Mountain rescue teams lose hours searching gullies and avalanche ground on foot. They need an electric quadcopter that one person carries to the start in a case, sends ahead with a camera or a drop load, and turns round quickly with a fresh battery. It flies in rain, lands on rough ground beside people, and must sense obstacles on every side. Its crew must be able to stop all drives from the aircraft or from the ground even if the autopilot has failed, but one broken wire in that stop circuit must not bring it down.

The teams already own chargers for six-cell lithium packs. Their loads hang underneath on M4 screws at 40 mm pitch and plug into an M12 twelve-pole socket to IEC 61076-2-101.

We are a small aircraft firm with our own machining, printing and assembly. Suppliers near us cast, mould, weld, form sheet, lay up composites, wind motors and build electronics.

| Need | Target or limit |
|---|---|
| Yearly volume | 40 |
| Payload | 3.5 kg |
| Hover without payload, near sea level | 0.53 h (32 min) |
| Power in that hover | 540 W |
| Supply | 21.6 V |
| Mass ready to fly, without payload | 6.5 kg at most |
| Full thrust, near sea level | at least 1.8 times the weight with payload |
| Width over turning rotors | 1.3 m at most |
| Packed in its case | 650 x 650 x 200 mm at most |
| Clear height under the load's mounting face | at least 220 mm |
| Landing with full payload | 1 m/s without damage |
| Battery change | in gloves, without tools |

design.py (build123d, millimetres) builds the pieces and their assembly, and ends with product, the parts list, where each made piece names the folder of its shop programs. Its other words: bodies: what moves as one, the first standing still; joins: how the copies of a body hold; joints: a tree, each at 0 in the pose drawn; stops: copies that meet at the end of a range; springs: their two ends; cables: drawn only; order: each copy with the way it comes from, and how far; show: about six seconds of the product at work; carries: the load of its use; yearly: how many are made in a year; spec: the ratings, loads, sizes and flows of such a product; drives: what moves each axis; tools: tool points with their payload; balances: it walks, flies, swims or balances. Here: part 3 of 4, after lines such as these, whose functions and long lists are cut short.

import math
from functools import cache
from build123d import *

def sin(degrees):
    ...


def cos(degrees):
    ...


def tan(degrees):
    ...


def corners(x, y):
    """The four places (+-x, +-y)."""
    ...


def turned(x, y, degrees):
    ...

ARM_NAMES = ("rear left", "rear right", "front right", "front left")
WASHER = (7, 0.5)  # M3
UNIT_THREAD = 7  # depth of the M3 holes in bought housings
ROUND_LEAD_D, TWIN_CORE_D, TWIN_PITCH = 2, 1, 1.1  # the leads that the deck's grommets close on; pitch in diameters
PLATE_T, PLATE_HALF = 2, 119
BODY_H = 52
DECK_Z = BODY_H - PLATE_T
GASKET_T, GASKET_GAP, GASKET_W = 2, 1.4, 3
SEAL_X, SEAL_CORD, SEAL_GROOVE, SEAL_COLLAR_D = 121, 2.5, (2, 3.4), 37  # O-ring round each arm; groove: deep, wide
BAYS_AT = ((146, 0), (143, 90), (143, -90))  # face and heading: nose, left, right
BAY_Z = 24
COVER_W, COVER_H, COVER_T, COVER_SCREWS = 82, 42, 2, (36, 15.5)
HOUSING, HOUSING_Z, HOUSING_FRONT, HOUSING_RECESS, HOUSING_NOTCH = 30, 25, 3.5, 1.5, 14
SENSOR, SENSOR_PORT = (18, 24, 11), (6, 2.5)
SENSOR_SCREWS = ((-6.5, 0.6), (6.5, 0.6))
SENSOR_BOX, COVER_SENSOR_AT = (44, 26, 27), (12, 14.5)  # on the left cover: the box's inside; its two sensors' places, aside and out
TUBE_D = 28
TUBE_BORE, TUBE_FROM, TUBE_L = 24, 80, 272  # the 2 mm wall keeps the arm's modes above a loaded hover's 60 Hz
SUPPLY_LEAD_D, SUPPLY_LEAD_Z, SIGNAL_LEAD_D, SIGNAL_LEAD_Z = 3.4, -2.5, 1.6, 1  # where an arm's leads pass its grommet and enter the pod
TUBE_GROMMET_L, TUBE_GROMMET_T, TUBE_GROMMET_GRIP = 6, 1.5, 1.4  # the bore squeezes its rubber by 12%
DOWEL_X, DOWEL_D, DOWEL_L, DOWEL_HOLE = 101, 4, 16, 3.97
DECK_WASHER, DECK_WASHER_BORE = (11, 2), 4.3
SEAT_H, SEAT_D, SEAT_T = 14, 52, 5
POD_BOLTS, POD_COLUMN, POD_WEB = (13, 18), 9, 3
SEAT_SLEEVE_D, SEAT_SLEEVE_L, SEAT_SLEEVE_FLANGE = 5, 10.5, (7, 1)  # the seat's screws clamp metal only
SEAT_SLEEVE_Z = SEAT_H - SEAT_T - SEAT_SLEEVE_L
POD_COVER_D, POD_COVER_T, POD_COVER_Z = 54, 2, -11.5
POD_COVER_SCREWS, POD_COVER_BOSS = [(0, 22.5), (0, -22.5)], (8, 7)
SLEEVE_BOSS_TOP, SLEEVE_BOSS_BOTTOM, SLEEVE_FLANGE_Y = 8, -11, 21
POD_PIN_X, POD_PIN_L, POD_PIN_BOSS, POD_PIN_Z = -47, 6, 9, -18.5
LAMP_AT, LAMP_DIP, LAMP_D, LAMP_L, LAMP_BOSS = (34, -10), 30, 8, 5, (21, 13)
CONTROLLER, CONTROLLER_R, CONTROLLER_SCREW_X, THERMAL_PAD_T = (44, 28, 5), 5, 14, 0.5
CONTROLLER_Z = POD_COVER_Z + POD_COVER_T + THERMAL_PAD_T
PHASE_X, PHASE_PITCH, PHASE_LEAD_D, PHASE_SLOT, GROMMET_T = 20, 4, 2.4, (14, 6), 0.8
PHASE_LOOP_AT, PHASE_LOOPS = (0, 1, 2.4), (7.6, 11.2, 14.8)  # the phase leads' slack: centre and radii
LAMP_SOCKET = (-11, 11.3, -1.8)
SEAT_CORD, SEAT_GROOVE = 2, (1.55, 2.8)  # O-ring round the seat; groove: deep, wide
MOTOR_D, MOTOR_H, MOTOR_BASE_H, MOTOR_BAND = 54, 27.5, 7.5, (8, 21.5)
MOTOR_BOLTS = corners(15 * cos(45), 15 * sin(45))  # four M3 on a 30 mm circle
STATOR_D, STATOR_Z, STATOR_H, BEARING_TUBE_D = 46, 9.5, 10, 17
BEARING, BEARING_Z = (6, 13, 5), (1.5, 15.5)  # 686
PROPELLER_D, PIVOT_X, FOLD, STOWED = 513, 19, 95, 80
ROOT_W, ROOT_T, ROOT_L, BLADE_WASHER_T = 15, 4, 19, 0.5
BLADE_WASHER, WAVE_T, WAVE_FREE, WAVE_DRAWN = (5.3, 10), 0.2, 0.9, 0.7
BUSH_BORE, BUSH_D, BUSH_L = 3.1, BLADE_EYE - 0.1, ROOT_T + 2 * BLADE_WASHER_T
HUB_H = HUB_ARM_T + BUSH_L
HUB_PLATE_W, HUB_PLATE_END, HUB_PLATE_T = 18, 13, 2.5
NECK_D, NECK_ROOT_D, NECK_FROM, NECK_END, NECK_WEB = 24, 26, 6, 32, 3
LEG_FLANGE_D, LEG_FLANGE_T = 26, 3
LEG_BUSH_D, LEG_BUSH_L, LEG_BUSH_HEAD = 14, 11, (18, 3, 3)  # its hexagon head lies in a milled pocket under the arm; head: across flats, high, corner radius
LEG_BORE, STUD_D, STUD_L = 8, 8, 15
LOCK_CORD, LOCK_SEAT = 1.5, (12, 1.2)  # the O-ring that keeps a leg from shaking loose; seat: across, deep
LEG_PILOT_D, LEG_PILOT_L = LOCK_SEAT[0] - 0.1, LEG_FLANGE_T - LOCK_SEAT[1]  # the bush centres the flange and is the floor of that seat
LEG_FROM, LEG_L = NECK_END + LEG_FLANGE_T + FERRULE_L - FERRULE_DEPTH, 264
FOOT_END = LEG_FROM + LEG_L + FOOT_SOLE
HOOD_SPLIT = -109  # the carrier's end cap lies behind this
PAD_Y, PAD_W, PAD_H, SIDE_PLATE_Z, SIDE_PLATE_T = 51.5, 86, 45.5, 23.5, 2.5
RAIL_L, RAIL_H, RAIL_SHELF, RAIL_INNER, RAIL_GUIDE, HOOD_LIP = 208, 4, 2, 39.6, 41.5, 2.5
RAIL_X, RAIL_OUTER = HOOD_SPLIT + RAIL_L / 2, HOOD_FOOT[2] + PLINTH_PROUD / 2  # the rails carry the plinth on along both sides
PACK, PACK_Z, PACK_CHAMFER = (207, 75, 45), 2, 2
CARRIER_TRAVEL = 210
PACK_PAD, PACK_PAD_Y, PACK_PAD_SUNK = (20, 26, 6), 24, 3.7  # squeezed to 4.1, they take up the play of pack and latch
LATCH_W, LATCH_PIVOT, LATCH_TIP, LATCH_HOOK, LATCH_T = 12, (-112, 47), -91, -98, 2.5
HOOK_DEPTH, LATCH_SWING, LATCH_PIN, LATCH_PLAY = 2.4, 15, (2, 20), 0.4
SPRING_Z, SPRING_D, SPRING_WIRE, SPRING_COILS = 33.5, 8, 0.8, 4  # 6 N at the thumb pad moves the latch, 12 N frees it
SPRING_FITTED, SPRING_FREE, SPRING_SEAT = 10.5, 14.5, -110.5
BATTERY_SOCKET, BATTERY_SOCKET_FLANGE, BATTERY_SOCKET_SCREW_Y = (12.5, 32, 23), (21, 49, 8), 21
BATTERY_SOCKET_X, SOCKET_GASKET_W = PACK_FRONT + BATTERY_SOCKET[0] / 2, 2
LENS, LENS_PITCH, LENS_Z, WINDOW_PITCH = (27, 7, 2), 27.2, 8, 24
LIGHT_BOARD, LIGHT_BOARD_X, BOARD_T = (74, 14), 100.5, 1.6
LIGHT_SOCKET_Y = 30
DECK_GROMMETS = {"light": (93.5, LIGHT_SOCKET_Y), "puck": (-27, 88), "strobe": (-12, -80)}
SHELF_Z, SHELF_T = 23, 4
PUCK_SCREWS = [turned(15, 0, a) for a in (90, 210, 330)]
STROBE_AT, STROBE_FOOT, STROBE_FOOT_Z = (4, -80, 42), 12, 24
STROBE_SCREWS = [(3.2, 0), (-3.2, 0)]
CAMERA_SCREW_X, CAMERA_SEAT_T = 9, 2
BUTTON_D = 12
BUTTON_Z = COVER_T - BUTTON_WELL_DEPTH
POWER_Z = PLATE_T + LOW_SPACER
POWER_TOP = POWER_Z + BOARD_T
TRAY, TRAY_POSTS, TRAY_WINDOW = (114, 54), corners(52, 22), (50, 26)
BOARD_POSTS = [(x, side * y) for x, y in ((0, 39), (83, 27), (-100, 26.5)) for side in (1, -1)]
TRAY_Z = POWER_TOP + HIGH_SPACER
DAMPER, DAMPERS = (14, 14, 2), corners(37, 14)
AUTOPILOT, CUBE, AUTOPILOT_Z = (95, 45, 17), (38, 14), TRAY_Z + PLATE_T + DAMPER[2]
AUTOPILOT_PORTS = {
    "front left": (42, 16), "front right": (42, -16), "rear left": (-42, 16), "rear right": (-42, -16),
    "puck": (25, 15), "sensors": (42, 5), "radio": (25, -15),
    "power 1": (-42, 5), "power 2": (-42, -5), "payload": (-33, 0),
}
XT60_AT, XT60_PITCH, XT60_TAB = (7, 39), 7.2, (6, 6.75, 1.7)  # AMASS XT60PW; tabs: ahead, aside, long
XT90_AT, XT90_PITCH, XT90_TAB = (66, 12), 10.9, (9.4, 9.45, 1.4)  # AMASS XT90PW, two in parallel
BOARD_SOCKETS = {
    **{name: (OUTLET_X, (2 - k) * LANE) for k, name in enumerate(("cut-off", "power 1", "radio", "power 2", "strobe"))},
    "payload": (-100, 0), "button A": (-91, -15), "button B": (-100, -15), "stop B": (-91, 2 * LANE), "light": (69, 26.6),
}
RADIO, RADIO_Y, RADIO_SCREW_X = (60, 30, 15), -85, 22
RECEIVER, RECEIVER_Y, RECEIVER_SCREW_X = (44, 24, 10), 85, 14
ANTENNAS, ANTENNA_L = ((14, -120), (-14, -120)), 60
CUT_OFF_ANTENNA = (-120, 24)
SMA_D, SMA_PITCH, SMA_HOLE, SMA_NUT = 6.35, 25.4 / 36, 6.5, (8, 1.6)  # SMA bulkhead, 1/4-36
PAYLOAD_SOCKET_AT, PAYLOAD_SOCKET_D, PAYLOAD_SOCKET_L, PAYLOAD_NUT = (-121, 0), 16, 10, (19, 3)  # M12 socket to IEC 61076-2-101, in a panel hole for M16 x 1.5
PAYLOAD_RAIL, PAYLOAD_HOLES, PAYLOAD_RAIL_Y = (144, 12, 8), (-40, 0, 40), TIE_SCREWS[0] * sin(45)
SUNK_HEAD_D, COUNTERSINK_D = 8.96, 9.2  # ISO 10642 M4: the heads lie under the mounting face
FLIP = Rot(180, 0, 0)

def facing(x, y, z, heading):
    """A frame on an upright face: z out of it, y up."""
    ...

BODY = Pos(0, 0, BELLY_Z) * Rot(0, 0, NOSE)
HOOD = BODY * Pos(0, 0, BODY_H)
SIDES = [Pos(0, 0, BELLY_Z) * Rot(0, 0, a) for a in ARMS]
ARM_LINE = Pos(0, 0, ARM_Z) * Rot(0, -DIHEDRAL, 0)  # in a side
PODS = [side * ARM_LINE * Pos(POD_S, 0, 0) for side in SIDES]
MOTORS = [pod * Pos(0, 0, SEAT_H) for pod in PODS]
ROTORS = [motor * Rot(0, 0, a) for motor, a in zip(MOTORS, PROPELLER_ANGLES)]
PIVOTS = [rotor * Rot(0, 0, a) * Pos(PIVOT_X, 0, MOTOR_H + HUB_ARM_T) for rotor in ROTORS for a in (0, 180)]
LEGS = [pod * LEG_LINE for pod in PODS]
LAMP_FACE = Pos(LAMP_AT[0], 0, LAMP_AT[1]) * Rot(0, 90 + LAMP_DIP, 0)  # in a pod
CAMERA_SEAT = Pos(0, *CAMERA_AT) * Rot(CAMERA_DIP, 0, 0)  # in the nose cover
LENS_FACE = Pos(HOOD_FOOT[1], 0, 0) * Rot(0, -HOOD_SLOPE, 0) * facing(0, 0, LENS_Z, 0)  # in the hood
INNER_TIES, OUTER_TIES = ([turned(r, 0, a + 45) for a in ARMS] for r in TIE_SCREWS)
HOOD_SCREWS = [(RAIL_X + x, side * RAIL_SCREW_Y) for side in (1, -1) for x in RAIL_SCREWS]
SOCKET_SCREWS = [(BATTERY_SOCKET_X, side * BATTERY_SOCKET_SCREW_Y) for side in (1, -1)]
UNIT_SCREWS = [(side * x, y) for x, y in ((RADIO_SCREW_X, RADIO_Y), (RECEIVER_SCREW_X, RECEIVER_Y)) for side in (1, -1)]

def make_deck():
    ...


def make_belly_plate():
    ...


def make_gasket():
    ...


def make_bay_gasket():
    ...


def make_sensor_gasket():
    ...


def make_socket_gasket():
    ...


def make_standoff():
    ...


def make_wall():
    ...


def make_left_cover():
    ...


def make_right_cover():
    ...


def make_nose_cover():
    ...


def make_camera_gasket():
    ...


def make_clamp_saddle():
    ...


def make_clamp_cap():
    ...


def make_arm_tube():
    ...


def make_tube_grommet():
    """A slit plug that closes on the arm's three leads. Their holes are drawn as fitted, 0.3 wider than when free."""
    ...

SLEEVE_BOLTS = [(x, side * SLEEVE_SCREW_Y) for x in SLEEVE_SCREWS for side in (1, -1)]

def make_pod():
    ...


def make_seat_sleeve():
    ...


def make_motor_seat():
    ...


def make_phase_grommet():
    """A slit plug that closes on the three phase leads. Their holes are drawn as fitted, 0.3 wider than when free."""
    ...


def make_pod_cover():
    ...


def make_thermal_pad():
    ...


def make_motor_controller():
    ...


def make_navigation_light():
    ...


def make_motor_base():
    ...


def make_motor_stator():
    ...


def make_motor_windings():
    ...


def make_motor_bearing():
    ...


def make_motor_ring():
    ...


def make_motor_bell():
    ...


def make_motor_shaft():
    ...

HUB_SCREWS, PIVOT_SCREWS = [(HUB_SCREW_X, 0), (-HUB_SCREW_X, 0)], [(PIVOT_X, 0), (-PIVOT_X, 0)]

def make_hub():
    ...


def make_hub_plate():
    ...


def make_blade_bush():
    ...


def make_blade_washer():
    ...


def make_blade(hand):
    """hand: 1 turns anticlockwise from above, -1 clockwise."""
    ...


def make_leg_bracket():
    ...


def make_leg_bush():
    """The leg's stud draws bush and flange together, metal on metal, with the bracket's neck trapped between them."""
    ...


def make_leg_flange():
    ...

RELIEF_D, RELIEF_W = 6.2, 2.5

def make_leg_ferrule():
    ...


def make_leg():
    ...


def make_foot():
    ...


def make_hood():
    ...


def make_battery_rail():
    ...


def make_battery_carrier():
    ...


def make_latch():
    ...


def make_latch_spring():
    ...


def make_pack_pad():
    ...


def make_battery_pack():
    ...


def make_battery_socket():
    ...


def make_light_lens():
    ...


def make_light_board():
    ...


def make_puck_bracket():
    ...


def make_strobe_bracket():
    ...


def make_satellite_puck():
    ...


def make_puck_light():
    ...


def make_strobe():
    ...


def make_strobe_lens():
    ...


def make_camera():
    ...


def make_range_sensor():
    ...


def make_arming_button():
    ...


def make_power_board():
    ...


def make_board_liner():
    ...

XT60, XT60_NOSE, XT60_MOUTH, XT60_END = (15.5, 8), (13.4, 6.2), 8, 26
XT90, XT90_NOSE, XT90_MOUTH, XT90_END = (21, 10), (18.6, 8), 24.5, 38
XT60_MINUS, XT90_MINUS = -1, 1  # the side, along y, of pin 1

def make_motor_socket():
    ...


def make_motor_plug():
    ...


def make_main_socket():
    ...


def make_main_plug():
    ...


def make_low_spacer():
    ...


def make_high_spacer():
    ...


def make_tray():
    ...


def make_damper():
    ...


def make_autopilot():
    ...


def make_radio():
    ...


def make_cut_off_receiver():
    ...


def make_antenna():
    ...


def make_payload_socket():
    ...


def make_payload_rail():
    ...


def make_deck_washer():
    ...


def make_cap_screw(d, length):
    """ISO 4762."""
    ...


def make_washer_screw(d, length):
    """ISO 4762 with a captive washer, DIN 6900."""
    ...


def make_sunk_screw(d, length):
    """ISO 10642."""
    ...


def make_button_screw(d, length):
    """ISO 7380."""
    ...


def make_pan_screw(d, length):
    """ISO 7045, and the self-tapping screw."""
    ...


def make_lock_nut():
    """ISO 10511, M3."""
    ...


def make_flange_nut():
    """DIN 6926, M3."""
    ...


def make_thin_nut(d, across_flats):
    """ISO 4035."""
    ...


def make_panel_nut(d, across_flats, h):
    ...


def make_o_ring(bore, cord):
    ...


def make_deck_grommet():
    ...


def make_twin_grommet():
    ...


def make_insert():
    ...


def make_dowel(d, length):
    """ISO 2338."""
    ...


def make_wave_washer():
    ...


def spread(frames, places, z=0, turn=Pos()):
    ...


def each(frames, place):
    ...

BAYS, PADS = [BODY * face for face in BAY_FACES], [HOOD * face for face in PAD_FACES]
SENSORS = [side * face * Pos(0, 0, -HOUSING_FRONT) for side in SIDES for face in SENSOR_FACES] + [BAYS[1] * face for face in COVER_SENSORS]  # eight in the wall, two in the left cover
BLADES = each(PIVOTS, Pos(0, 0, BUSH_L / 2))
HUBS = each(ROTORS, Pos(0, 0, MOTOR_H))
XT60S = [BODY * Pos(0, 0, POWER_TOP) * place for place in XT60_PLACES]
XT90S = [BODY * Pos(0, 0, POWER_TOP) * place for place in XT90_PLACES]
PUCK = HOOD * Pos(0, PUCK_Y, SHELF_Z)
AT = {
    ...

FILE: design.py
    "Saddle screw": spread([BODY], OUTER_TIES, 0, FLIP),
    "Payload rail": spread([BODY], [(0, PAYLOAD_RAIL_Y), (0, -PAYLOAD_RAIL_Y)], -PAYLOAD_RAIL[2]),
    "Payload rail screw": spread([BODY], INNER_TIES, (COUNTERSINK_D - SUNK_HEAD_D) / 2 - PAYLOAD_RAIL[2], FLIP),
    "Deck washer": spread([BODY], INNER_TIES + OUTER_TIES, BODY_H),
    "Tie screw": spread([BODY], INNER_TIES + OUTER_TIES, BODY_H + DECK_WASHER[1]),
    "Arm tube": each(SIDES, ARM_LINE * Pos(TUBE_FROM, 0, 0)),
    "Tube grommet": each(SIDES, ARM_LINE * Pos(TUBE_FROM, 0, 0) * Rot(0, -90, 0)),
    "Pod": PODS,
    "Pod pin": each(PODS, Pos(POD_PIN_X, 0, POD_PIN_Z)),
    "Seat sleeve": spread(PODS, corners(*POD_BOLTS), SEAT_SLEEVE_Z),
    "Pod insert": spread(PODS, POD_COVER_SCREWS, POD_COVER_Z + POD_COVER_T, FLIP),
    "Motor seat": each(MOTORS, Pos(0, 0, -SEAT_T)),
    "Seat seal": each(MOTORS, Pos(0, 0, SEAT_GROOVE[1] / 2 - SEAT_T)),
    "Phase grommet": each(MOTORS, Pos(PHASE_X, 0, -SEAT_T)),
    "Motor screw": spread(MOTORS, MOTOR_BOLTS, -SEAT_T, FLIP),
    "Pod cover": each(PODS, Pos(0, 0, POD_COVER_Z)),
    "Thermal pad": each(PODS, Pos(0, 0, POD_COVER_Z + POD_COVER_T)),
    "Motor controller": each(PODS, Pos(0, 0, CONTROLLER_Z)),
    "Controller screw": spread(PODS, [(CONTROLLER_SCREW_X, 0), (-CONTROLLER_SCREW_X, 0)], POD_COVER_Z, FLIP),
    "Pod screw": spread(PODS, corners(*POD_BOLTS), SEAT_SLEEVE_Z - SEAT_SLEEVE_FLANGE[1], FLIP),
    "Pod cover screw": spread(PODS, POD_COVER_SCREWS, POD_COVER_Z, FLIP),
    "Navigation light": each(PODS, LAMP_FACE),
    "Motor base": MOTORS,
    "Motor stator": MOTORS,
    "Motor windings": MOTORS,
    "Motor bearing": [motor * Pos(0, 0, z) for motor in MOTORS for z in BEARING_Z],
    "Motor ring": ROTORS,
    "Motor bell": ROTORS,
    "Motor shaft": ROTORS,
    "Hub": HUBS,
    "Hub plate": each(HUBS, Pos(0, 0, HUB_H)),
    "Hub screw": spread(HUBS, HUB_SCREWS, HUB_H + HUB_PLATE_T),
    "Pivot screw": each(PIVOTS, Pos(0, 0, BUSH_L + HUB_PLATE_T)),
    "Blade bush": PIVOTS,
    "Blade washer": PIVOTS,
    "Wave washer": each(PIVOTS, Pos(0, 0, BUSH_L - BLADE_WASHER_T)),
    "Blade CCW": BLADES[0:2] + BLADES[4:6],
    "Blade CW": BLADES[2:4] + BLADES[6:8],
    "Leg bracket": PODS,
    "Sleeve screw": spread(PODS, SLEEVE_BOLTS, SLEEVE_BOSS_TOP),
    "Sleeve nut": spread(PODS, SLEEVE_BOLTS, SLEEVE_BOSS_BOTTOM, FLIP),
    "Leg bush": each(LEGS, Pos(0, 0, -NECK_END) * Rot(0, 0, 30)),
    "Leg flange": each(LEGS, Pos(0, 0, -NECK_END - LEG_FLANGE_T)),
    "Leg lock ring": each(LEGS, Pos(0, 0, LOCK_SEAT[1] / 2 - NECK_END - LEG_FLANGE_T)),
    "Leg ferrule": each(LEGS, Pos(0, 0, -NECK_END - LEG_FLANGE_T)),
    "Leg": each(LEGS, Pos(0, 0, -LEG_FROM - LEG_L)),
    "Foot": each(LEGS, Pos(0, 0, -FOOT_END)),
    "Hood": [HOOD],
    "Battery rail": [HOOD * Pos(RAIL_X, 0, 0) * Rot(0, 0, a) for a in (0, 180)],
    "Hood screw": spread([BODY], HOOD_SCREWS, DECK_Z, FLIP),
    "Hood insert": spread(PADS, corners(*COVER_SCREWS)),
    "Bracket screw": spread(PADS, corners(*COVER_SCREWS), SIDE_PLATE_T),
    "Green lens": [HOOD * LENS_FACE * Pos(-LENS_PITCH, 0, -LENS[2])],
    "White lens": [HOOD * LENS_FACE * Pos(0, 0, -LENS[2])],
    "Red lens": [HOOD * LENS_FACE * Pos(LENS_PITCH, 0, -LENS[2])],
    "Light board": [HOOD * facing(LIGHT_BOARD_X, 0, LIGHT_BOARD[1] / 2, 0)],
    "Battery socket": [HOOD * Pos(BATTERY_SOCKET_X, 0, 0)],
    "Socket gasket": [BODY * Pos(BATTERY_SOCKET_X, 0, DECK_Z - GASKET_T)],
    "Socket screw": spread([BODY], SOCKET_SCREWS, BODY_H),
    "Battery carrier": [HOOD],
    "Battery pack": [HOOD],
    "Pack pad": [HOOD * facing(HOOD_SPLIT - PACK_PAD_SUNK, side * PACK_PAD_Y, PACK_Z + PACK[2] / 2, 0) for side in (1, -1)],
    "Latch": [HOOD],
    "Latch pin": [HOOD * facing(LATCH_PIVOT[0], LATCH_PIN[1] / 2, LATCH_PIVOT[1], -90)],
    "Latch spring": [HOOD * facing(SPRING_SEAT, 0, SPRING_Z, 180)],
    "Deck grommet": spread([BODY], [DECK_GROMMETS["puck"]], DECK_Z),
    "Twin grommet": spread([BODY], [DECK_GROMMETS["light"], DECK_GROMMETS["strobe"]], DECK_Z),
    "Puck bracket": [HOOD],
    "Satellite puck": [PUCK],
    "Puck light": [PUCK, PUCK * Rot(0, 0, 180)],
    "Puck screw": spread([PUCK], PUCK_SCREWS, -SHELF_T, FLIP),
    "Strobe bracket": [HOOD],
    "Strobe": [HOOD * Pos(*STROBE_AT)],
    "Strobe lens": [HOOD * Pos(*STROBE_AT)],
    "Strobe screw": spread([HOOD * Pos(*STROBE_AT[:2])], STROBE_SCREWS, SHELF_Z - SHELF_T, FLIP),
    "Power board": [BODY * Pos(0, 0, POWER_Z)],
    "Board liner": [BODY * Pos(0, 0, PLATE_T)],
    "Motor socket": XT60S,
    "Motor plug": XT60S,
    "Main socket": XT90S,
    "Main plug": XT90S,
    "Low spacer": spread([BODY], TRAY_POSTS + BOARD_POSTS, PLATE_T),
    "High spacer": spread([BODY], TRAY_POSTS, POWER_TOP),
    "Board screw": spread([BODY], BOARD_POSTS, 0, FLIP),
    "Tray screw": spread([BODY], TRAY_POSTS, 0, FLIP),
    "Board nut": spread([BODY], BOARD_POSTS, POWER_TOP),
    "Tray nut": spread([BODY], TRAY_POSTS, TRAY_Z + PLATE_T),
    "Tray": [BODY * Pos(0, 0, TRAY_Z)],
    "Damper": spread([BODY], DAMPERS, TRAY_Z + PLATE_T),
    "Autopilot": [BODY * Pos(0, 0, AUTOPILOT_Z)],
    "Radio": [BODY * Pos(0, RADIO_Y, PLATE_T)],
    "Cut-off receiver": [BODY * Pos(0, RECEIVER_Y, PLATE_T)],
    "Radio screw": spread([BODY], UNIT_SCREWS, 0, FLIP),
    "Antenna": spread([BODY], ANTENNAS, 0, FLIP),
    "Cut-off antenna": spread([BODY], [CUT_OFF_ANTENNA], 0, FLIP),
    "Antenna nut": spread([BODY], [*ANTENNAS, CUT_OFF_ANTENNA], PLATE_T),
    "Payload socket": spread([BODY], [PAYLOAD_SOCKET_AT], 0, FLIP),
    "Payload socket nut": spread([BODY], [PAYLOAD_SOCKET_AT], PLATE_T),
}


def copies(name, piece):
    return [place * piece for place in AT[name]]


if __name__ == "__main__":
    assembly = Compound(children=[
        *copies("Belly plate", make_belly_plate()),  # Belly plate
        *copies("Deck", make_deck()),  # Deck
        *copies("Wall", make_wall()),  # Wall
        *copies("Gasket", make_gasket()),  # Gasket
        *copies("Standoff", make_standoff()),  # Standoff
        *copies("Belly screw", make_button_screw(3, 8)),  # Belly screw
        *copies("Deck screw", make_button_screw(3, 8)),  # Deck screw
        *copies("Arm seal", make_o_ring(TUBE_D, SEAL_CORD)),  # Arm seal
        *copies("Bay gasket", make_bay_gasket()),  # Bay gasket
        *copies("Sensor gasket", make_sensor_gasket()),  # Sensor gasket
        *copies("Range sensor", make_range_sensor()),  # Range sensor
        *copies("Sensor screw", make_pan_screw(2, 6)),  # Sensor screw
        *copies("Wall insert", make_insert()),  # Wall insert
        *copies("Cover screw", make_button_screw(3, 6)),  # Cover screw
        *copies("Nose cover", make_nose_cover()),  # Nose cover
        *copies("Left cover", make_left_cover()),  # Left cover
        *copies("Right cover", make_right_cover()),  # Right cover
        *copies("Camera", make_camera()),  # Camera

        *copies("Camera gasket", make_camera_gasket()),  # Camera gasket
        *copies("Camera screw", make_cap_screw(2, 6)),  # Camera screw
        *copies("Arming button", make_arming_button()),  # Arming button
        *copies("Button nut", make_thin_nut(12, 18)),  # Button nut
        *copies("Clamp saddle", make_clamp_saddle()),  # Clamp saddle
        *copies("Clamp cap", make_clamp_cap()),  # Clamp cap
        *copies("Clamp screw", make_cap_screw(3, 16)),  # Clamp screw
        *copies("Dowel", make_dowel(DOWEL_D, DOWEL_L)),  # Dowel
        *copies("Saddle screw", make_button_screw(4, 8)),  # Saddle screw
        *copies("Payload rail", make_payload_rail()),  # Payload rail
        *copies("Payload rail screw", make_sunk_screw(4, 16)),  # Payload rail screw
        *copies("Deck washer", make_deck_washer()),  # Deck washer
        *copies("Tie screw", make_button_screw(4, 12)),  # Tie screw
        *copies("Arm tube", make_arm_tube()),  # Arm tube
        *copies("Tube grommet", make_tube_grommet()),  # Tube grommet
        *copies("Pod", make_pod()),  # Pod
        *copies("Pod pin", make_dowel(DOWEL_D, POD_PIN_L)),  # Pod pin
        *copies("Seat sleeve", make_seat_sleeve()),  # Seat sleeve
        *copies("Pod insert", make_insert()),  # Pod insert
        *copies("Motor seat", make_motor_seat()),  # Motor seat
        *copies("Seat seal", make_o_ring(SEAT_D, SEAT_CORD)),  # Seat seal
        *copies("Phase grommet", make_phase_grommet()),  # Phase grommet
        *copies("Motor screw", make_cap_screw(3, 10)),  # Motor screw
        *copies("Pod cover", make_pod_cover()),  # Pod cover
        *copies("Thermal pad", make_thermal_pad()),  # Thermal pad
        *copies("Motor controller", make_motor_controller()),  # Motor controller
        *copies("Controller screw", make_button_screw(3, 6)),  # Controller screw
        *copies("Pod screw", make_cap_screw(3, 16)),  # Pod screw
        *copies("Pod cover screw", make_button_screw(3, 6)),  # Pod cover screw
        *copies("Navigation light", make_navigation_light()),  # Navigation light
        *copies("Motor base", make_motor_base()),  # Motor base
        *copies("Motor stator", make_motor_stator()),  # Motor stator
        *copies("Motor windings", make_motor_windings()),  # Motor windings
        *copies("Motor bearing", make_motor_bearing()),  # Motor bearing
        *copies("Motor ring", make_motor_ring()),  # Motor ring
        *copies("Motor bell", make_motor_bell()),  # Motor bell
        *copies("Motor shaft", make_motor_shaft()),  # Motor shaft
        *copies("Hub", make_hub()),  # Hub
        *copies("Hub plate", make_hub_plate()),  # Hub plate
        *copies("Hub screw", make_button_screw(3, 16)),  # Hub screw
        *copies("Pivot screw", make_button_screw(3, 12)),  # Pivot screw
        *copies("Blade bush", make_blade_bush()),  # Blade bush
        *copies("Blade washer", make_blade_washer()),  # Blade washer
        *copies("Wave washer", make_wave_washer()),  # Wave washer
        *copies("Blade CCW", make_blade(1)),  # Blade CCW
        *copies("Blade CW", make_blade(-1)),  # Blade CW
        *copies("Leg bracket", make_leg_bracket()),  # Leg bracket
        *copies("Sleeve screw", make_washer_screw(3, 25)),  # Sleeve screw
        *copies("Sleeve nut", make_flange_nut()),  # Sleeve nut
        *copies("Leg bush", make_leg_bush()),  # Leg bush
        *copies("Leg flange", make_leg_flange()),  # Leg flange
        *copies("Leg lock ring", make_o_ring(STUD_D, LOCK_CORD)),  # Leg lock ring
        *copies("Leg ferrule", make_leg_ferrule()),  # Leg ferrule
        *copies("Leg", make_leg()),  # Leg
        *copies("Foot", make_foot()),  # Foot
        *copies("Hood", make_hood()),  # Hood
        *copies("Battery rail", make_battery_rail()),  # Battery rail
        *copies("Hood screw", make_pan_screw(2.9, 13)),  # Hood screw
        *copies("Hood insert", make_insert()),  # Hood insert
        *copies("Bracket screw", make_button_screw(3, 6)),  # Bracket screw
        *copies("Green lens", make_light_lens()),  # Green lens
        *copies("White lens", make_light_lens()),  # White lens
        *copies("Red lens", make_light_lens()),  # Red lens
        *copies("Light board", make_light_board()),  # Light board
        *copies("Battery socket", make_battery_socket()),  # Battery socket
        *copies("Socket gasket", make_socket_gasket()),  # Socket gasket
        *copies("Socket screw", make_button_screw(3, 8)),  # Socket screw
        *copies("Battery carrier", make_battery_carrier()),  # Battery carrier
        *copies("Battery pack", make_battery_pack()),  # Battery pack
        *copies("Pack pad", make_pack_pad()),  # Pack pad
        *copies("Latch", make_latch()),  # Latch
        *copies("Latch pin", make_dowel(*LATCH_PIN)),  # Latch pin
        *copies("Latch spring", make_latch_spring()),  # Latch spring
        *copies("Deck grommet", make_deck_grommet()),  # Deck grommet
        *copies("Twin grommet", make_twin_grommet()),  # Twin grommet
        *copies("Puck bracket", make_puck_bracket()),  # Puck bracket
        *copies("Satellite puck", make_satellite_puck()),  # Satellite puck
        *copies("Puck light", make_puck_light()),  # Puck light
        *copies("Puck screw", make_button_screw(3, 10)),  # Puck screw
        *copies("Strobe bracket", make_strobe_bracket()),  # Strobe bracket
        *copies("Strobe", make_strobe()),  # Strobe
        *copies("Strobe lens", make_strobe_lens()),  # Strobe lens
        *copies("Strobe screw", make_button_screw(3, 10)),  # Strobe screw
        *copies("Power board", make_power_board()),  # Power board
        *copies("Board liner", make_board_liner()),  # Board liner
        *copies("Motor socket", make_motor_socket()),  # Motor socket
        *copies("Motor plug", make_motor_plug()),  # Motor plug
        *copies("Main socket", make_main_socket()),  # Main socket
        *copies("Main plug", make_main_plug()),  # Main plug
        *copies("Low spacer", make_low_spacer()),  # Low spacer
        *copies("High spacer", make_high_spacer()),  # High spacer
        *copies("Board screw", make_button_screw(3, 12)),  # Board screw
        *copies("Tray screw", make_button_screw(3, 20)),  # Tray screw
        *copies("Board nut", make_lock_nut()),  # Board nut
        *copies("Tray nut", make_lock_nut()),  # Tray nut
        *copies("Tray", make_tray()),  # Tray
        *copies("Damper", make_damper()),  # Damper
        *copies("Autopilot", make_autopilot()),  # Autopilot
        *copies("Radio", make_radio()),  # Radio
        *copies("Cut-off receiver", make_cut_off_receiver()),  # Cut-off receiver
        *copies("Radio screw", make_button_screw(3, 8)),  # Radio screw
        *copies("Antenna", make_antenna()),  # Antenna
        *copies("Cut-off antenna", make_antenna()),  # Cut-off antenna
        *copies("Antenna nut", make_panel_nut(SMA_D, *SMA_NUT)),  # Antenna nut
        *copies("Payload socket", make_payload_socket()),  # Payload socket
        *copies("Payload socket nut", make_panel_nut(PAYLOAD_SOCKET_D, *PAYLOAD_NUT)),  # Payload socket nut
    ])

# ---------------------------------------------------------------- the product

NYLON, DARK_NYLON, BLACK = "#2b2b29 plastic", "#444444 plastic", "#1c1c1c plastic"
CARBON, BRIGHT, BLACK_ANODISED = "#77747a plastic", "aluminium", "#262626 aluminium"
LAMINATE = "phenolic laminate"
TUBING = "aluminium 6061-T6"
LEG_TUBING = "aluminium 7075-T6"
BLADE_STUFF = "PA6-GF30"
MOTOR = "brushless outrunner motor 4610, 24 slots 28 magnets, 340 rpm/V, 22.2 V 1000 W"
PUCK_UNIT = "satellite receiver with compass and status lights, CAN, 5 V 0.5 W"
STROBE_UNIT = "anti-collision strobe light, 12 V 3 W LED"


def made(name, material, finish, folder=None, **more):
    return {name: {"folder": folder or name.lower().replace(" ", "_"), "material": material, "finish": finish, **more}}


def standard(name, size, finish="stainless steel"):
    return {name: {"bought": size, "finish": finish}}


def bought(name, what, finish, material, grams, **more):
    return {name: {"bought": what, "finish": finish, "material": material, "grams": grams, **more}}


def tapped(places, d, z, male=False, pitch=None):
    pitch = pitch or {2: 0.4, 3: 0.5, 4: 0.7, 8: 1.25}[d]
    return [{"male": male, "d": d, "pitch": pitch, "from": [x, y, z[0]], "to": [x, y, z[1]]} for x, y in places]


def pair(x):
    return [(x, 0), (-x, 0)]


PIECES = {
    **made("Belly plate", LAMINATE, CARBON),
    **made("Deck", LAMINATE, CARBON),
    **made("Tray", LAMINATE, CARBON),
    **made("Wall", "PA12", NYLON),
    **made("Gasket", "foam", "black foam"),
    **made("Bay gasket", "foam", "black foam"),
    **made("Sensor gasket", "foam", "black foam"),
    **made("Camera gasket", "foam", "black foam"),
    **made("Socket gasket", "foam", "black foam"),
    **made("Standoff", "aluminium 6061-T6", BRIGHT),
    **made("Nose cover", "PA12", NYLON),
    **made("Left cover", "PA12", BLACK),
    **made("Right cover", "PA12", BLACK),
    **made("Clamp saddle", "aluminium 6061-T6", BRIGHT),
    **made("Clamp cap", "aluminium 6061-T6", BRIGHT),
    **made("Payload rail", "aluminium 6061-T6", BLACK_ANODISED),
    **made("Deck washer", "aluminium 6061-T6", BLACK_ANODISED),
    **made("Arm tube", TUBING, "#77747a aluminium"),
    **made("Pod", "PA12", DARK_NYLON),
    **made("Motor seat", "aluminium 6061-T6", BRIGHT),
    **made("Seat sleeve", "aluminium 6061-T6", BRIGHT),
    **made("Pod cover", "aluminium 6061-T6", BLACK_ANODISED),
    **made("Thermal pad", "silicone", "grey rubber"),
    **made("Hub", "aluminium 7075-T6", BRIGHT),
    **made("Hub plate", "aluminium 7075-T6", BRIGHT),
    **made("Blade bush", "stainless steel 303", "stainless steel"),
    **made("Blade washer", "PTFE", "white plastic"),
    **made("Leg bracket", "aluminium 6061-T6", BLACK_ANODISED),
    **made("Leg bush", "aluminium 6061-T6", BRIGHT, threads=tapped([(0, 0)], STUD_D, (-LEG_PILOT_L, LEG_BUSH_L + LEG_BUSH_HEAD[1]))),
    **made("Leg flange", "aluminium 6061-T6", BRIGHT),
    **made("Leg ferrule", "aluminium 6061-T6", BLACK_ANODISED, threads=tapped([(0, 0)], STUD_D, (RELIEF_W, STUD_L), True)),
    **made("Leg", LEG_TUBING, "#505050 aluminium"),
    **made("Foot", "rubber EPDM", "#404040 rubber"),
    **made("Hood", "PA12", NYLON),
    **made("Battery rail", "acetal (POM)", NYLON),
    **made("Green lens", "acrylic", "#1f6b35 plastic", "light_lens"),
    **made("White lens", "acrylic", "#c8c8c4 plastic", "light_lens"),
    **made("Red lens", "acrylic", "#8a1a1a plastic", "light_lens"),
    **made("Light board", "FR4", "green plastic"),
    **made("Battery carrier", "PA12", NYLON),
    **made("Pack pad", "foam", "black foam"),
    **made("Latch", "PA12", NYLON),
    **made("Latch spring", "stainless steel 304", "stainless steel"),
    **made("Puck bracket", "PA12", NYLON),
    **made("Strobe bracket", "PA12", NYLON),
    **made("Power board", "FR4", "green plastic"),
    **made("Board liner", "PET", "white plastic"),
    **made("Low spacer", "acetal (POM)", "white plastic"),
    **made("High spacer", "acetal (POM)", "white plastic"),
    **made("Damper", "foam", "black foam"),
    **bought("Motor base", MOTOR, "#e2e2e0 paint", "aluminium", 30, threads=tapped(MOTOR_BOLTS, 3, (0, 6))),
    **bought("Motor stator", MOTOR, "steel", "steel", 67),
    **bought("Motor windings", MOTOR, "copper", "copper", 41),
    **bought("Motor bearing", MOTOR, "steel", "steel", 2.7),
    **bought("Motor ring", MOTOR, "#161616 paint", "steel", 50),
    **bought("Motor bell", MOTOR, "#e2e2e0 paint", "aluminium", 18, threads=tapped(HUB_SCREWS, 3, (MOTOR_H - 5.5, MOTOR_H))),
    **bought("Motor shaft", MOTOR, "steel", "steel", 6),
    **bought("Motor controller", "field-oriented motor controller 6S 60 A, varnished, braking limited to 27 V", "#20344a plastic", "aluminium", 45, threads=tapped(pair(CONTROLLER_SCREW_X), 3, (0, 4.5))),
    **bought("Blade CCW", "folding propeller blade 20 x 8 inch, anticlockwise, carbon-filled nylon", "#45453f plastic", BLADE_STUFF, 20),
    **bought("Blade CW", "folding propeller blade 20 x 8 inch, clockwise, carbon-filled nylon", "#45453f plastic", BLADE_STUFF, 20),
    **bought("Wave washer", f"light single-wave spring washer 5.3 x 10 x {WAVE_T}, {WAVE_FREE} high when free, 30 N a mm", "stainless steel", "stainless spring steel 301", 0.1, flexible=True),
    **bought("Phase grommet", "slit sealing grommet for three 2.4 mm leads and a 14 x 6 slot", "black rubber", "rubber", 0.5),
    **bought("Navigation light", "LED navigation light 8 mm, 5 V 0.3 W", "#333333 plastic", "PC", 1),
    **bought("Tube grommet", "slit sealing grommet for two 3.4 mm leads, one of 1.6 mm and a 24 mm bore", "black rubber", "rubber", 3),
    **bought("Deck grommet", "slit sealing grommet for a 2 mm lead and an 8 mm hole in a 2 mm panel", "black rubber", "rubber", 0.3),
    **bought("Twin grommet", "slit sealing grommet for two 1 mm leads and an 8 mm hole in a 2 mm panel", "black rubber", "rubber", 0.3),
    **bought("Battery pack", "lithium-ion battery 6S3P of tabless 21700 cells, 21.6 V 15 Ah, 150 A, 200 A peak, with fuse, protection board, thermistor and keyed blade connector", "#3a5f8f plastic", "plastic", 1400),
    **bought("Battery socket", "shrouded anti-spark blade battery connector with pre-charge resistor and sealing flange, 100 A, 200 A peak", "#c99a1c plastic", "PA6", 26,
             threads=tapped([(0, BATTERY_SOCKET_SCREW_Y), (0, -BATTERY_SOCKET_SCREW_Y)], 3, (-PLATE_T - UNIT_THREAD, -PLATE_T))),
    **bought("Main socket", "XT90PW-M board connector 45 A, 90 A peak", "yellow plastic", "PA6", 9),
    **bought("Main plug", "XT90 cable plug 45 A, 90 A peak", "yellow plastic", "PA6", 8),
    **bought("Motor socket", "XT60PW-F board connector 30 A, 60 A peak", "yellow plastic", "PA6", 4),
    **bought("Motor plug", "XT60 cable plug 30 A, 60 A peak", "yellow plastic", "PA6", 4),
    **bought("Autopilot", "modular autopilot on carrier board with transponder receiver, 5 V 3 W", "#d9661f plastic", "ABS", 75),
    **bought("Radio", "control and video radio module 2.4 GHz, 12 V 4 W", "#30343a paint", "aluminium", 60, threads=tapped(pair(RADIO_SCREW_X), 3, (0, UNIT_THREAD))),
    **bought("Cut-off receiver", "flight termination receiver module 868 MHz with antenna socket and two normally closed outputs, 5 V 0.3 W", "#7a1c1c plastic", "ABS", 15, threads=tapped(pair(RECEIVER_SCREW_X), 3, (0, UNIT_THREAD))),
    **bought("Antenna", "stub antenna 2.4 GHz on an SMA bulkhead", BLACK, "ABS", 8, threads=tapped([(0, 0)], SMA_D, (0, -8), True, SMA_PITCH)),
    **bought("Cut-off antenna", "helical stub antenna 868 MHz on an SMA bulkhead", BLACK, "ABS", 8, threads=tapped([(0, 0)], SMA_D, (0, -8), True, SMA_PITCH)),
    **bought("Antenna nut", "SMA nut 1/4-36 with toothed lock face", "brass", "brass", 0.3, threads=tapped([(0, 0)], SMA_D, (0, SMA_NUT[1]), False, SMA_PITCH)),
    **bought("Satellite puck", PUCK_UNIT, "#3c3c3a plastic", "ABS", 47, threads=tapped(PUCK_SCREWS, 3, (0, UNIT_THREAD))),
    **bought("Puck light", PUCK_UNIT, "white plastic", "PC", 1),
    **bought("Strobe", STROBE_UNIT, "#3c3c3c paint", "aluminium", 28, threads=tapped(STROBE_SCREWS, 3, (STROBE_FOOT_Z - STROBE_AT[2], STROBE_FOOT_Z - STROBE_AT[2] + UNIT_THREAD))),
    **bought("Strobe lens", STROBE_UNIT, "#c48f92 plastic", "PC", 3),
    **bought("Camera", "pilot's video camera 5 V 1.5 W", "#303030 plastic", "ABS", 24, threads=tapped(pair(CAMERA_SCREW_X), 2, (0, 5))),
    **bought("Range sensor", "time-of-flight range sensor, CAN, 5 V 0.4 W", "#101014 plastic", "ABS", 9, threads=tapped(SENSOR_SCREWS, 2, (-5, 0))),
    **bought("Arming button", "sealed latching push button switch M12, two poles with gold contacts, 36 V 2 A", "red plastic", "brass", 8, threads=tapped([(0, 0)], BUTTON_D, (0, -11), True, 1)),
    **bought("Payload socket", "sealed screw-locking panel socket M12, 12 poles, 30 V 1.5 A each", "nickel", "brass", 14, threads=tapped([(0, 0)], PAYLOAD_SOCKET_D, (0, -PAYLOAD_SOCKET_L), True, 1.5)),
    **bought("Payload socket nut", "panel nut M16 x 1.5, 19 across flats", "nickel", "brass", 2.8, threads=tapped([(0, 0)], PAYLOAD_SOCKET_D, (0, PAYLOAD_NUT[1]), False, 1.5)),
    **bought("Sleeve screw", "socket cap screw M3 x 25 with captive washer, DIN 6900", "stainless steel", "stainless steel 304", 2, threads=tapped([(0, 0)], 3, (0, WASHER[1] - 25), True)),
    **bought("Sleeve nut", "flange lock nut M3, DIN 6926", "stainless steel", "stainless steel 304", 0.6, threads=tapped([(0, 0)], 3, (0, 3))),
    **standard("Arm seal", "ORING 28x2.5", "black rubber"),
    **standard("Seat seal", "ORING 52x2", "black rubber"),
    **standard("Leg lock ring", "ORING 8x1.5", "black rubber"),
    **standard("Button nut", "ISO4035 M12x1"),
    # Screws in metal threads are set with a medium threadlocker, which also seals those that pass deck and belly
    **standard("Belly screw", "ISO7380 M3x8"),
    **standard("Deck screw", "ISO7380 M3x8"),
    **standard("Sensor screw", "ISO7045 M2x6", "blackened steel"),
    **standard("Wall insert", "INSERT M3x4", "brass"),
    **standard("Hood insert", "INSERT M3x4", "brass"),
    **standard("Pod insert", "INSERT M3x4", "brass"),
    **standard("Cover screw", "ISO7380 M3x6"),
    **standard("Camera screw", "ISO4762 M2x6"),
    **standard("Clamp screw", "ISO4762 M3x16"),
    **standard("Dowel", "ISO2338 4x16"),
    **standard("Pod pin", "ISO2338 4x6"),
    **standard("Saddle screw", "ISO7380 M4x8"),
    **standard("Payload rail screw", "ISO10642 M4x16"),
    **standard("Tie screw", "ISO7380 M4x12"),
    **standard("Motor screw", "ISO4762 M3x10"),
    **standard("Controller screw", "ISO7380 M3x6"),
    **standard("Pod screw", "ISO4762 M3x16"),
    **standard("Pod cover screw", "ISO7380 M3x6"),
    **standard("Hub screw", "ISO7380 M3x16"),
    **standard("Pivot screw", "ISO7380 M3x12"),
    **standard("Hood screw", "TAPPING 2.9x13"),
    **standard("Bracket screw", "ISO7380 M3x6"),
    **standard("Socket screw", "ISO7380 M3x8"),
    **standard("Latch pin", "ISO2338 2x20"),
    **standard("Puck screw", "ISO7380 M3x10"),
    **standard("Strobe screw", "ISO7380 M3x10"),
    **standard("Board screw", "ISO7380 M3x12"),
    **standard("Tray screw", "ISO7380 M3x20"),
    **standard("Board nut", "ISO10511 M3"),
    **standard("Tray nut", "ISO10511 M3"),
    **standard("Radio screw", "ISO7380 M3x8"),
}


def point(place, x=0, y=0, z=0):
    return (place * Pos(x, y, z)).position


def way(place, x=0, y=0, z=1):
    return point(place, x, y, z) - point(place)


def named(name, k=None):
    """The copies of a piece: all, or the share of arm k."""
    names = [f"{name}-{n + 1}" for n in range(len(AT[name]))]
    return names if k is None else names[k * len(names) // 4:(k + 1) * len(names) // 4]


def all_of(*pieces, k=None):
    return [copy for name in pieces for copy in named(name, k)]


MOTOR_FIXED, MOTOR_TURNING = ("Motor base", "Motor stator", "Motor windings", "Motor bearing"), ("Motor ring", "Motor bell", "Motor shaft")
ROTOR_NAMES = [f"{arm} rotor" for arm in ARM_NAMES]
SPINS = (1, -1, 1, -1)  # anticlockwise or clockwise, from above
BLADE_NAMES = [f"{arm} blade {n}" for arm in ARM_NAMES for n in (1, 2)]
BLADE_COPIES = [f"Blade {'CCW' if SPINS[k] > 0 else 'CW'}-{k // 2 * 2 + n}" for k in range(4) for n in (1, 2)]

BODIES = {
    "frame": ["Belly plate-1"],
    **{name: all_of(*MOTOR_TURNING, "Hub", "Hub plate", "Hub screw", "Pivot screw", "Blade bush", "Blade washer", "Wave washer", k=k) for k, name in enumerate(ROTOR_NAMES)},
    **{name: [copy] for name, copy in zip(BLADE_NAMES, BLADE_COPIES)},
    "battery": all_of("Battery carrier", "Battery pack", "Pack pad", "Latch pin", "Latch spring"),
    "latch": ["Latch-1"],
}

JOINS = [
    *[[a, b, kind] for first, second, kind in (
        ("Clamp cap", "Arm tube", "clamp"), ("Clamp saddle", "Arm tube", "clamp"), ("Leg bracket", "Arm tube", "clamp"), ("Pod", "Arm tube", "clamp"),
        ("Pod", "Arm tube", "glue"), ("Pod pin", "Pod", "glue"),  # bonded in a jig that holds the motor seat true to the tube's dowel hole within 0.2 degrees
        ("Dowel", "Clamp cap", "press"), ("Tube grommet", "Arm tube", "press"), ("Phase grommet", "Motor seat", "press"), ("Navigation light", "Pod", "glue"),
        ("Leg bush", "Leg bracket", "glue"), ("Leg flange", "Leg bracket", "glue"),  # the glue only fills the play, and keeps them on while the leg is off
        ("Leg", "Leg ferrule", "glue"), ("Foot", "Leg", "glue"),
        ("Motor plug", "Motor socket", "press"), ("Main plug", "Main socket", "press"),  # held by their sprung contacts, and pulled by hand
    ) for a, b in zip(named(first), named(second))],
    *[[a, f"Pod-{k + 1}", kind] for first, kind in (("Seat sleeve", "glue"), ("Pod insert", "press")) for k in range(4) for a in named(first, k)],
    *[[a, second + "-1", kind] for first, second, kind in (
        ("Wall insert", "Wall", "press"), ("Hood insert", "Hood", "press"),  # knurled, and melted in
        ("Deck grommet", "Deck", "press"), ("Twin grommet", "Deck", "press"),
        ("Latch pin", "Battery carrier", "glue"), ("Battery pack", "Battery carrier", "rests"),
        ("Green lens", "Hood", "glue"), ("White lens", "Hood", "glue"), ("Red lens", "Hood", "glue"),
        ("Pack pad", "Battery carrier", "glue"), ("Damper", "Tray", "glue"), ("Damper", "Autopilot", "glue"), ("Board liner", "Belly plate", "glue"),  # self-adhesive
        ("Motor socket", "Power board", "solder"), ("Main socket", "Power board", "solder"),
    ) for a in named(first)],
]

JOINTS = [
    *[{"name": name, "type": "hinge", "on": "frame", "moves": name, "at": point(motor), "axis": way(motor) * spin} for name, motor, spin in zip(ROTOR_NAMES, MOTORS, SPINS)],
    *[{"name": name, "type": "hinge", "on": ROTOR_NAMES[n // 2], "moves": name, "at": point(BLADES[n]), "axis": way(BLADES[n]), "range": [-FOLD, FOLD],
       "holds_by": [f"Wave washer-{n + 1}", BLADE_COPIES[n]]} for n, name in enumerate(BLADE_NAMES)],
    {"name": "battery", "type": "slide", "on": "frame", "moves": "battery", "at": point(HOOD, 0, 0, RAIL_SHELF), "axis": way(HOOD, -1, 0, 0), "range": [0, CARRIER_TRAVEL],
     "comes_out": True, "after": {"latch": LATCH_SWING}, "holds_by": ["Latch-1", "Hood-1"]},
    {"name": "latch", "type": "hinge", "on": "battery", "moves": "latch", "at": point(HOOD, LATCH_PIVOT[0], 0, LATCH_PIVOT[1]), "axis": way(HOOD, 0, -1, 0), "range": [0, LATCH_SWING]},
]

STOPS = [
    *[{"joint": name, "at": end, "between": [BLADE_COPIES[n], f"Hub-{n // 2 + 1}"]} for n, name in enumerate(BLADE_NAMES) for end in (-FOLD, FOLD)],
    {"joint": "battery", "at": 0, "between": ["Battery carrier-1", "Hood-1"]},
    {"joint": "latch", "at": 0, "between": ["Latch-1", "Hood-1"]},  # with the carrier out, its toe meets the guard one degree further
    {"joint": "latch", "at": LATCH_SWING, "between": ["Latch-1", "Battery carrier-1"]},
]


def lead(d, colour, *route):
    """A cable along a route of corners, each rounded to 3.1 diameters."""
    through = [(route[0], route[1] - route[0])]
    for before, corner, after in zip(route, route[1:], route[2:]):
        into, out = (corner - before).normalized(), (after - corner).normalized()
        reach = 3.1 * d * tan(into.get_angle(out) / 2)
        through += [(corner - into * reach, into), (corner + out * reach, out)]
    through.append((route[-1], route[-1] - route[-2]))
    return {"d": d, "finish": f"{colour} rubber", "through": [["frame", at, heading.normalized()] for at, heading in through]}


def twin(d, aside, *route):
    """Plus and minus, side by side along one route; aside is the way between them at its start."""
    shifts = [aside * TWIN_PITCH * d / 2]
    aside = shifts[0]
    for before, corner, after in zip(route, route[1:], route[2:]):
        into, out = (corner - before).normalized(), (after - corner).normalized()
        shifts.append(aside - into * (aside.dot(into + out) / into.dot(into + out)))
        aside = shifts[-1] - out * shifts[-1].dot(out)
    return [lead(d, colour, *[at + shift * pole for at, shift in zip(route, shifts + [aside])]) for pole, colour in POLES]


def via(place, *points):
    return [point(place, *p) for p in points]


LOOM_Z, PORT_Z = 42.5, AUTOPILOT_Z + AUTOPILOT[2] + 2
RADIO_TOP, RECEIVER_TOP, TERMINAL_X = PLATE_T + RADIO[2], PLATE_T + RECEIVER[2], -CONTROLLER[0] / 2
POLES = ((1, "red"), (-1, "black"))
TWIST_FROM, TWIST_STEP, TWIST_STEPS, TWIST_R = 130, 14, 12, 10  # an arm's leads lie in two loose turns, 35 mm longer than the way


def from_port(name):
    return via(BODY, (*AUTOPILOT_PORTS[name], PORT_Z), (*AUTOPILOT_PORTS[name], LOOM_Z))


def from_board(name, z):
    return via(BODY, (*BOARD_SOCKETS[name], POWER_TOP), (*BOARD_SOCKETS[name], z))


def from_sensor(n, port, run):
    back = -SENSOR[2] - SENSOR_PORT[1]
    return via(SENSORS[n], (0, port * SENSOR_PORT[0], back), (0, port * SENSOR_PORT[0], back - run))


def down_to(x, y, z, above):
    return via(BODY, (x, y, above), (x, y, z))


def from_payload(x, y, z):
    return down_to(PAYLOAD_SOCKET_AT[0] + x, PAYLOAD_SOCKET_AT[1] + y, PAYLOAD_SOCKET_L, z)[::-1]


def through_deck(name, below, above):
    return via(BODY, (*DECK_GROMMETS[name], below), (*DECK_GROMMETS[name], BODY_H + above))


def through_grommet(arm, y, z):
    return via(arm, (TUBE_FROM - TUBE_GROMMET_T - 5.5, y, z), (DOWEL_X + 4, y, z))


def twisted(arm, start):
    return [point(arm, TWIST_FROM + n * TWIST_STEP, *turned(TWIST_R, 0, start + 60 * n)) for n in range(TWIST_STEPS + 1)]


def phase_lead(pod, n):
    """Down from the windings, and round the pod to its socket: long enough to plug in with the cover 30 mm below the pod."""
    (x, y, z), r, start = PHASE_LOOP_AT, PHASE_LOOPS[n + 1], (PHASE_X, n * PHASE_PITCH)
    loop = [turned(r / cos(22.5), 0, 22.5 + 45 * step) for step in range(1, 6)]
    return lead(PHASE_LEAD_D, "black", *via(pod, (*start, SEAT_H + STATOR_Z - 2.2), (*start, z), *[(x + dx, y + dy, z) for dx, dy in loop], (x, y - r, z)))


def arm_cables(k):
    arm, pod, (x, y), (_, lamp_y, lamp_z) = SIDES[k] * ARM_LINE, PODS[k], AUTOPILOT_PORTS[ARM_NAMES[k]], LAMP_SOCKET
    lamp_run = (lamp_z - LAMP_AT[1]) / sin(LAMP_DIP)
    return [
        *[lead(SUPPLY_LEAD_D, colour, *via(XT60S[k], *[(XT60_END + run, pole * XT60_PITCH / 2, XT60[1] / 2) for run in (0, 7)]), *through_grommet(arm, pole * XT60_PITCH / 2, SUPPLY_LEAD_Z),
               *twisted(arm, 90 - 90 * pole), *via(pod, *[(TERMINAL_X - run, pole * XT60_PITCH / 2, SUPPLY_LEAD_Z) for run in (20, 0)])) for pole, colour in POLES],
        lead(SIGNAL_LEAD_D, "white", *from_port(ARM_NAMES[k]), point(BODY, x, 1.7 * y, LOOM_Z), *through_grommet(arm, 0, SIGNAL_LEAD_Z), *twisted(arm, 90),
             *via(pod, *[(TERMINAL_X - run, 0, SIGNAL_LEAD_Z) for run in (20, 0)])),
        *[phase_lead(pod, n) for n in (-1, 0, 1)],
        *twin(1, way(pod, 0, 1, 0), *via(pod * LAMP_FACE, (0, 0, -LAMP_L), (0, 0, -lamp_run)), *via(pod, (15, lamp_y, lamp_z), LAMP_SOCKET)),
        lead(1.8, "grey", *from_sensor(2 * k, 1, 9), *via(SIDES[k], (100, -32, 44), (76, -26, 45.5), (76, 26, 45.5), (100, 33, HOUSING_Z + SENSOR_PORT[0] + 6)), *from_sensor(2 * k + 1, 1, 8)[::-1]),
    ]


def main_lead(side, pole, colour):
    """From a main plug round the nose and back into the battery socket: 130 mm, so that the deck lifts by 60 with it plugged in."""
    plug_z, terminal_z = POWER_TOP + XT90[1] / 2, DECK_Z - BATTERY_SOCKET_FLANGE[2] / 2 - 1
    route = ((XT90_AT[0] + XT90_END, XT90_AT[1], plug_z), (118, XT90_AT[1], plug_z), (118, 29.5, 33), (58, 30.5, 27), (58, 9, terminal_z), (BATTERY_SOCKET_X - BATTERY_SOCKET_FLANGE[0] / 2, 9, terminal_z))
    return lead(4.3, colour, *via(BODY, *[(x, side * y - pole * XT90_MINUS * XT90_PITCH / 2, z) for x, y, z in route]))


# Rails:
#   21.6 V, 59 A continuous, 145 A peak: the pack's fuse and protection board, anti-spark socket, four 12 AWG leads, two XT90 in parallel, shunts on the power board.
#     The charge light takes 25 mA through a 0.5 A fuse; the payload socket gives 4 A through a 5 A fuse, on four poles each way; CAN and video take two poles each.
#   21.6 V, switched: four transistors on the power board, then 36 A peak to each 60 A controller by XT60 and two 14 AWG leads.
#     Three phase leads go on to its motor, which needs no encoder or brake.
#   5 V, 2 A, twice: two regulators, each to one of the autopilot's power ports. The autopilot feeds puck and range sensors (one CAN chain).
#   5 V, 0.5 A: the cut-off receiver alone.
#   12 V, 2 A: the radio alone, which feeds the camera.
#   12 V, 0.5 A: the strobe alone.
#   5 V, 60 mA: each controller feeds its navigation light.
#   The surge diodes clamp at 42 V at most; regulators, transistors and their driver are rated for 60 V or more, capacitors for 50.
# Two stop loops lie in parallel, on plugs of their own, each through one pole of the arming button and one output of the cut-off receiver.
# The transistors switch off once both loops have been open for 0.17 s: button or receiver cuts all four drives, whatever the autopilot does; chatter, a loose plug or a broken wire doesn't.
# The button is switched off for a battery change, so that the rotors are dead. Pulling the battery carrier opens the whole supply.
# The autopilot commands each controller by a twisted pair, and the payload by CAN; the payload's video goes to the radio.
# The leads to puck, strobe and charge light have a service loop of 100 mm, so that the deck lifts off
CABLES = [
    *[main_lead(side, pole, colour) for side in (1, -1) for pole, colour in POLES],
    *[cable for k in range(4) for cable in arm_cables(k)],
    *[lead(1.8, "grey", *from_sensor(2 * k + 1, -1, 11), *via(SIDES[k], (100, 46, 33), (41, 102, 33)), *from_sensor(2 * k + 2, -1, 10)[::-1]) for k in (0, 1)],
    # On the left the chain runs by way of the two sensors in the cover
    lead(1.8, "grey", *from_sensor(7, -1, 11), point(BODY, COVER_SENSOR_AT[0], 104, 16.5), *from_sensor(8, 1, 7)[::-1]),
    lead(1.8, "grey", *from_sensor(8, -1, 7), *via(BAYS[1], (0, -7.5, 20.5), (0, 7.5, 20.5)), *from_sensor(9, 1, 7)[::-1]),
    lead(1.8, "grey", *from_sensor(9, -1, 7), *via(BODY, (-COVER_SENSOR_AT[0], 101, 31.5), (-43, 101, 33)), *from_sensor(0, -1, 10)[::-1]),
    lead(1.8, "grey", *from_port("sensors"), *via(BODY, (51, 12, LOOM_Z), (54, 26, 21.5), (80, 43, 13)), *from_sensor(6, -1, 26)[::-1]),
    *[lead(2, "black", *from_board(name, LOOM_Z), *from_port(name)[::-1]) for name in ("power 1", "power 2")],
    lead(ROUND_LEAD_D, "black", *from_port("puck"), point(BODY, AUTOPILOT_PORTS["puck"][0], 36, LOOM_Z), *through_deck("puck", LOOM_Z, SHELF_Z)),
    *twin(TWIN_CORE_D, way(BODY, 0, 1, 0), point(HOOD, STROBE_AT[0] - STROBE_FOOT / 2, STROBE_AT[1], STROBE_FOOT_Z + 3), *through_deck("strobe", 30, STROBE_FOOT_Z + 3)[::-1],
          *via(BODY, (-12, -36, 30), (-70, -35, 30)), *from_board("strobe", 30)[::-1]),
    *twin(TWIN_CORE_D, way(BODY, 0, 1, 0), point(HOOD, LIGHT_BOARD_X, LIGHT_SOCKET_Y, LIGHT_BOARD[1] / 2), *through_deck("light", 21, LIGHT_BOARD[1] / 2)[::-1], *from_board("light", 21)[::-1]),
    *twin(1.2, way(BODY, 0, 1, 0), *from_board("radio", 21), *via(BODY, (-78, -6, 21), (-78, -33, 21), (-22, -33, 21)), *down_to(-22, RADIO_Y + 7, RADIO_TOP, 22)),
    lead(2, "black", *from_port("radio"), *down_to(AUTOPILOT_PORTS["radio"][0], RADIO_Y + 7, RADIO_TOP, LOOM_Z)),
    *twin(1.8, way(BODY, 0, 1, 0), *from_board("payload", 26), *from_payload(4, 0, 26)[::-1]),
    lead(1.6, "grey", *from_port("payload"), *from_payload(-3, 3, LOOM_Z)[::-1]),
    lead(1.8, "brown", *from_payload(-3, -3, 25), *via(BODY, (-92, -33, 25), (-17, -33, 25)), *down_to(-17, RADIO_Y + 7, RADIO_TOP, 25)),
    *twin(1.6, way(BODY, 0, 1, 0), *from_board("cut-off", 21), *via(BODY, (-78, 33, 21), (-RECEIVER_SCREW_X, 33, 21)),
          *down_to(-RECEIVER_SCREW_X, RECEIVER_Y, RECEIVER_TOP, 21)),  # two pairs: the receiver's supply and stop loop A
    *twin(1.2, way(BODY, 0, 1, 0), *from_board("stop B", 30), *via(BODY, (-80, 35, 30), (-7, 36, 30)), *down_to(-7, RECEIVER_Y, RECEIVER_TOP, 30)),
    lead(1.8, "brown", *down_to(0, RECEIVER_Y, RECEIVER_TOP, 25)[::-1], *via(BODY, (0, 33, 25), (-92, 33, 25)), *down_to(*CUT_OFF_ANTENNA, 8, 25)),
    *[cable for loop, aside, up in (("A", -1.5, 0), ("B", 1.5, 4)) for cable in twin(
        1.2, way(BODY, 0, 1, 0), *from_board(f"button {loop}", 35 + up), *via(BODY, (-60, -38, 35 + up), (aside, -46, 35 + up), (aside, -92, BAY_Z + aside), (aside, 16 - BUTTON_Z - BAYS_AT[2][0], BAY_Z + aside)))],
    lead(2, "black", *via(BAYS[0] * CAMERA_SEAT, (0, 0, 0), (0, 0, -22)), *via(BODY, (124, 0, 36), (100, 0, 24), (66, -10, 24), (50, -29, 23.5), (17, -40, 24)), *down_to(17, RADIO_Y + 7, RADIO_TOP, 24)),
    *[lead(1.8, "brown", *down_to(x, RADIO_Y - 10, RADIO_TOP, 25)[::-1], *down_to(x, y, 8, 25)) for x, y in ANTENNAS],
]


def put(name, k=None, side=(0, 0, 1), travel=30):
    """Steps that bring the copies of a piece, each from that side of its own frame."""
    steps = {}
    for copy in named(name, k):
        heading = way(AT[name][int(copy.rpartition("-")[2]) - 1], *side)
        steps.setdefault(tuple(round(v, 5) for v in heading), []).append(copy)
    return [{"put": names, "from": heading, "travel": travel} for heading, names in steps.items()]


def group(name, first, *steps):
    return {"group": name, "steps": [{"put": first}, *[step for some in steps for step in some]]}


def bring(name, heading, travel):
    return [{"put": [name], "from": heading, "travel": travel}]

def plug_in(copy, place, run):
    return {"put": [copy], "path": [way(place, run, 0, 0), way(place, 0, 0, 60)]}


ABOVE, BELOW = (0, 0, 1), (0, 0, -1)


def arm_steps(k):
    n, out, up = k + 1, way(PODS[k], 1, 0, 0), way(PODS[k])
    return [
        group(f"pod {n}", named("Pod", k), put("Seat sleeve", k, BELOW), put("Pod insert", k), put("Navigation light", k), put("Seat seal", k, travel=15)),
        group(f"motor {n}", all_of(*MOTOR_FIXED, *MOTOR_TURNING, k=k), put("Motor seat", k, BELOW), put("Phase grommet", k, BELOW), put("Motor screw", k)),
        group(f"controller {n}", named("Pod cover", k), put("Thermal pad", k), put("Motor controller", k), put("Controller screw", k)),
        group(f"bracket {n}", named("Leg bracket", k), put("Leg bush", k, travel=40), put("Leg flange", k, BELOW)),
        group(f"arm {n}", named("Arm tube", k), bring(f"@pod {n}", out, 60), put("Pod pin", k, BELOW, 15),
              bring(f"@bracket {n}", -up, 30), put("Sleeve screw", k), put("Sleeve nut", k),
              bring(f"@motor {n}", up, 30), put("Pod screw", k, travel=40), bring(f"@controller {n}", -up, 30), put("Pod cover screw", k), put("Tube grommet", k)),
        *bring(f"@arm {n}", out, 90),
        group(f"cap {n}", named("Clamp cap", k), put("Dowel", k)), *bring(f"@cap {n}", ABOVE, 40), *put("Clamp screw", k, travel=40),
        plug_in(f"Motor plug-{n}", XT60S[k], 8),
    ]


def last_steps(k):
    n = k + 1
    return [
        group(f"leg {n}", named("Leg", k), put("Leg ferrule", k), put("Leg lock ring", k), put("Foot", k, BELOW, 40)), *bring(f"@leg {n}", -way(LEGS[k]), 20),
        group(f"propeller {n}", named("Hub", k), put("Blade bush", k), put("Blade washer", k), [{"put": BLADE_COPIES[2 * k:2 * n], "from": way(PODS[k]), "travel": 30}],
              put("Wave washer", k), put("Hub plate", k), put("Pivot screw", k)),
        *bring(f"@propeller {n}", way(PODS[k]), 30), *put("Hub screw", k),
    ]
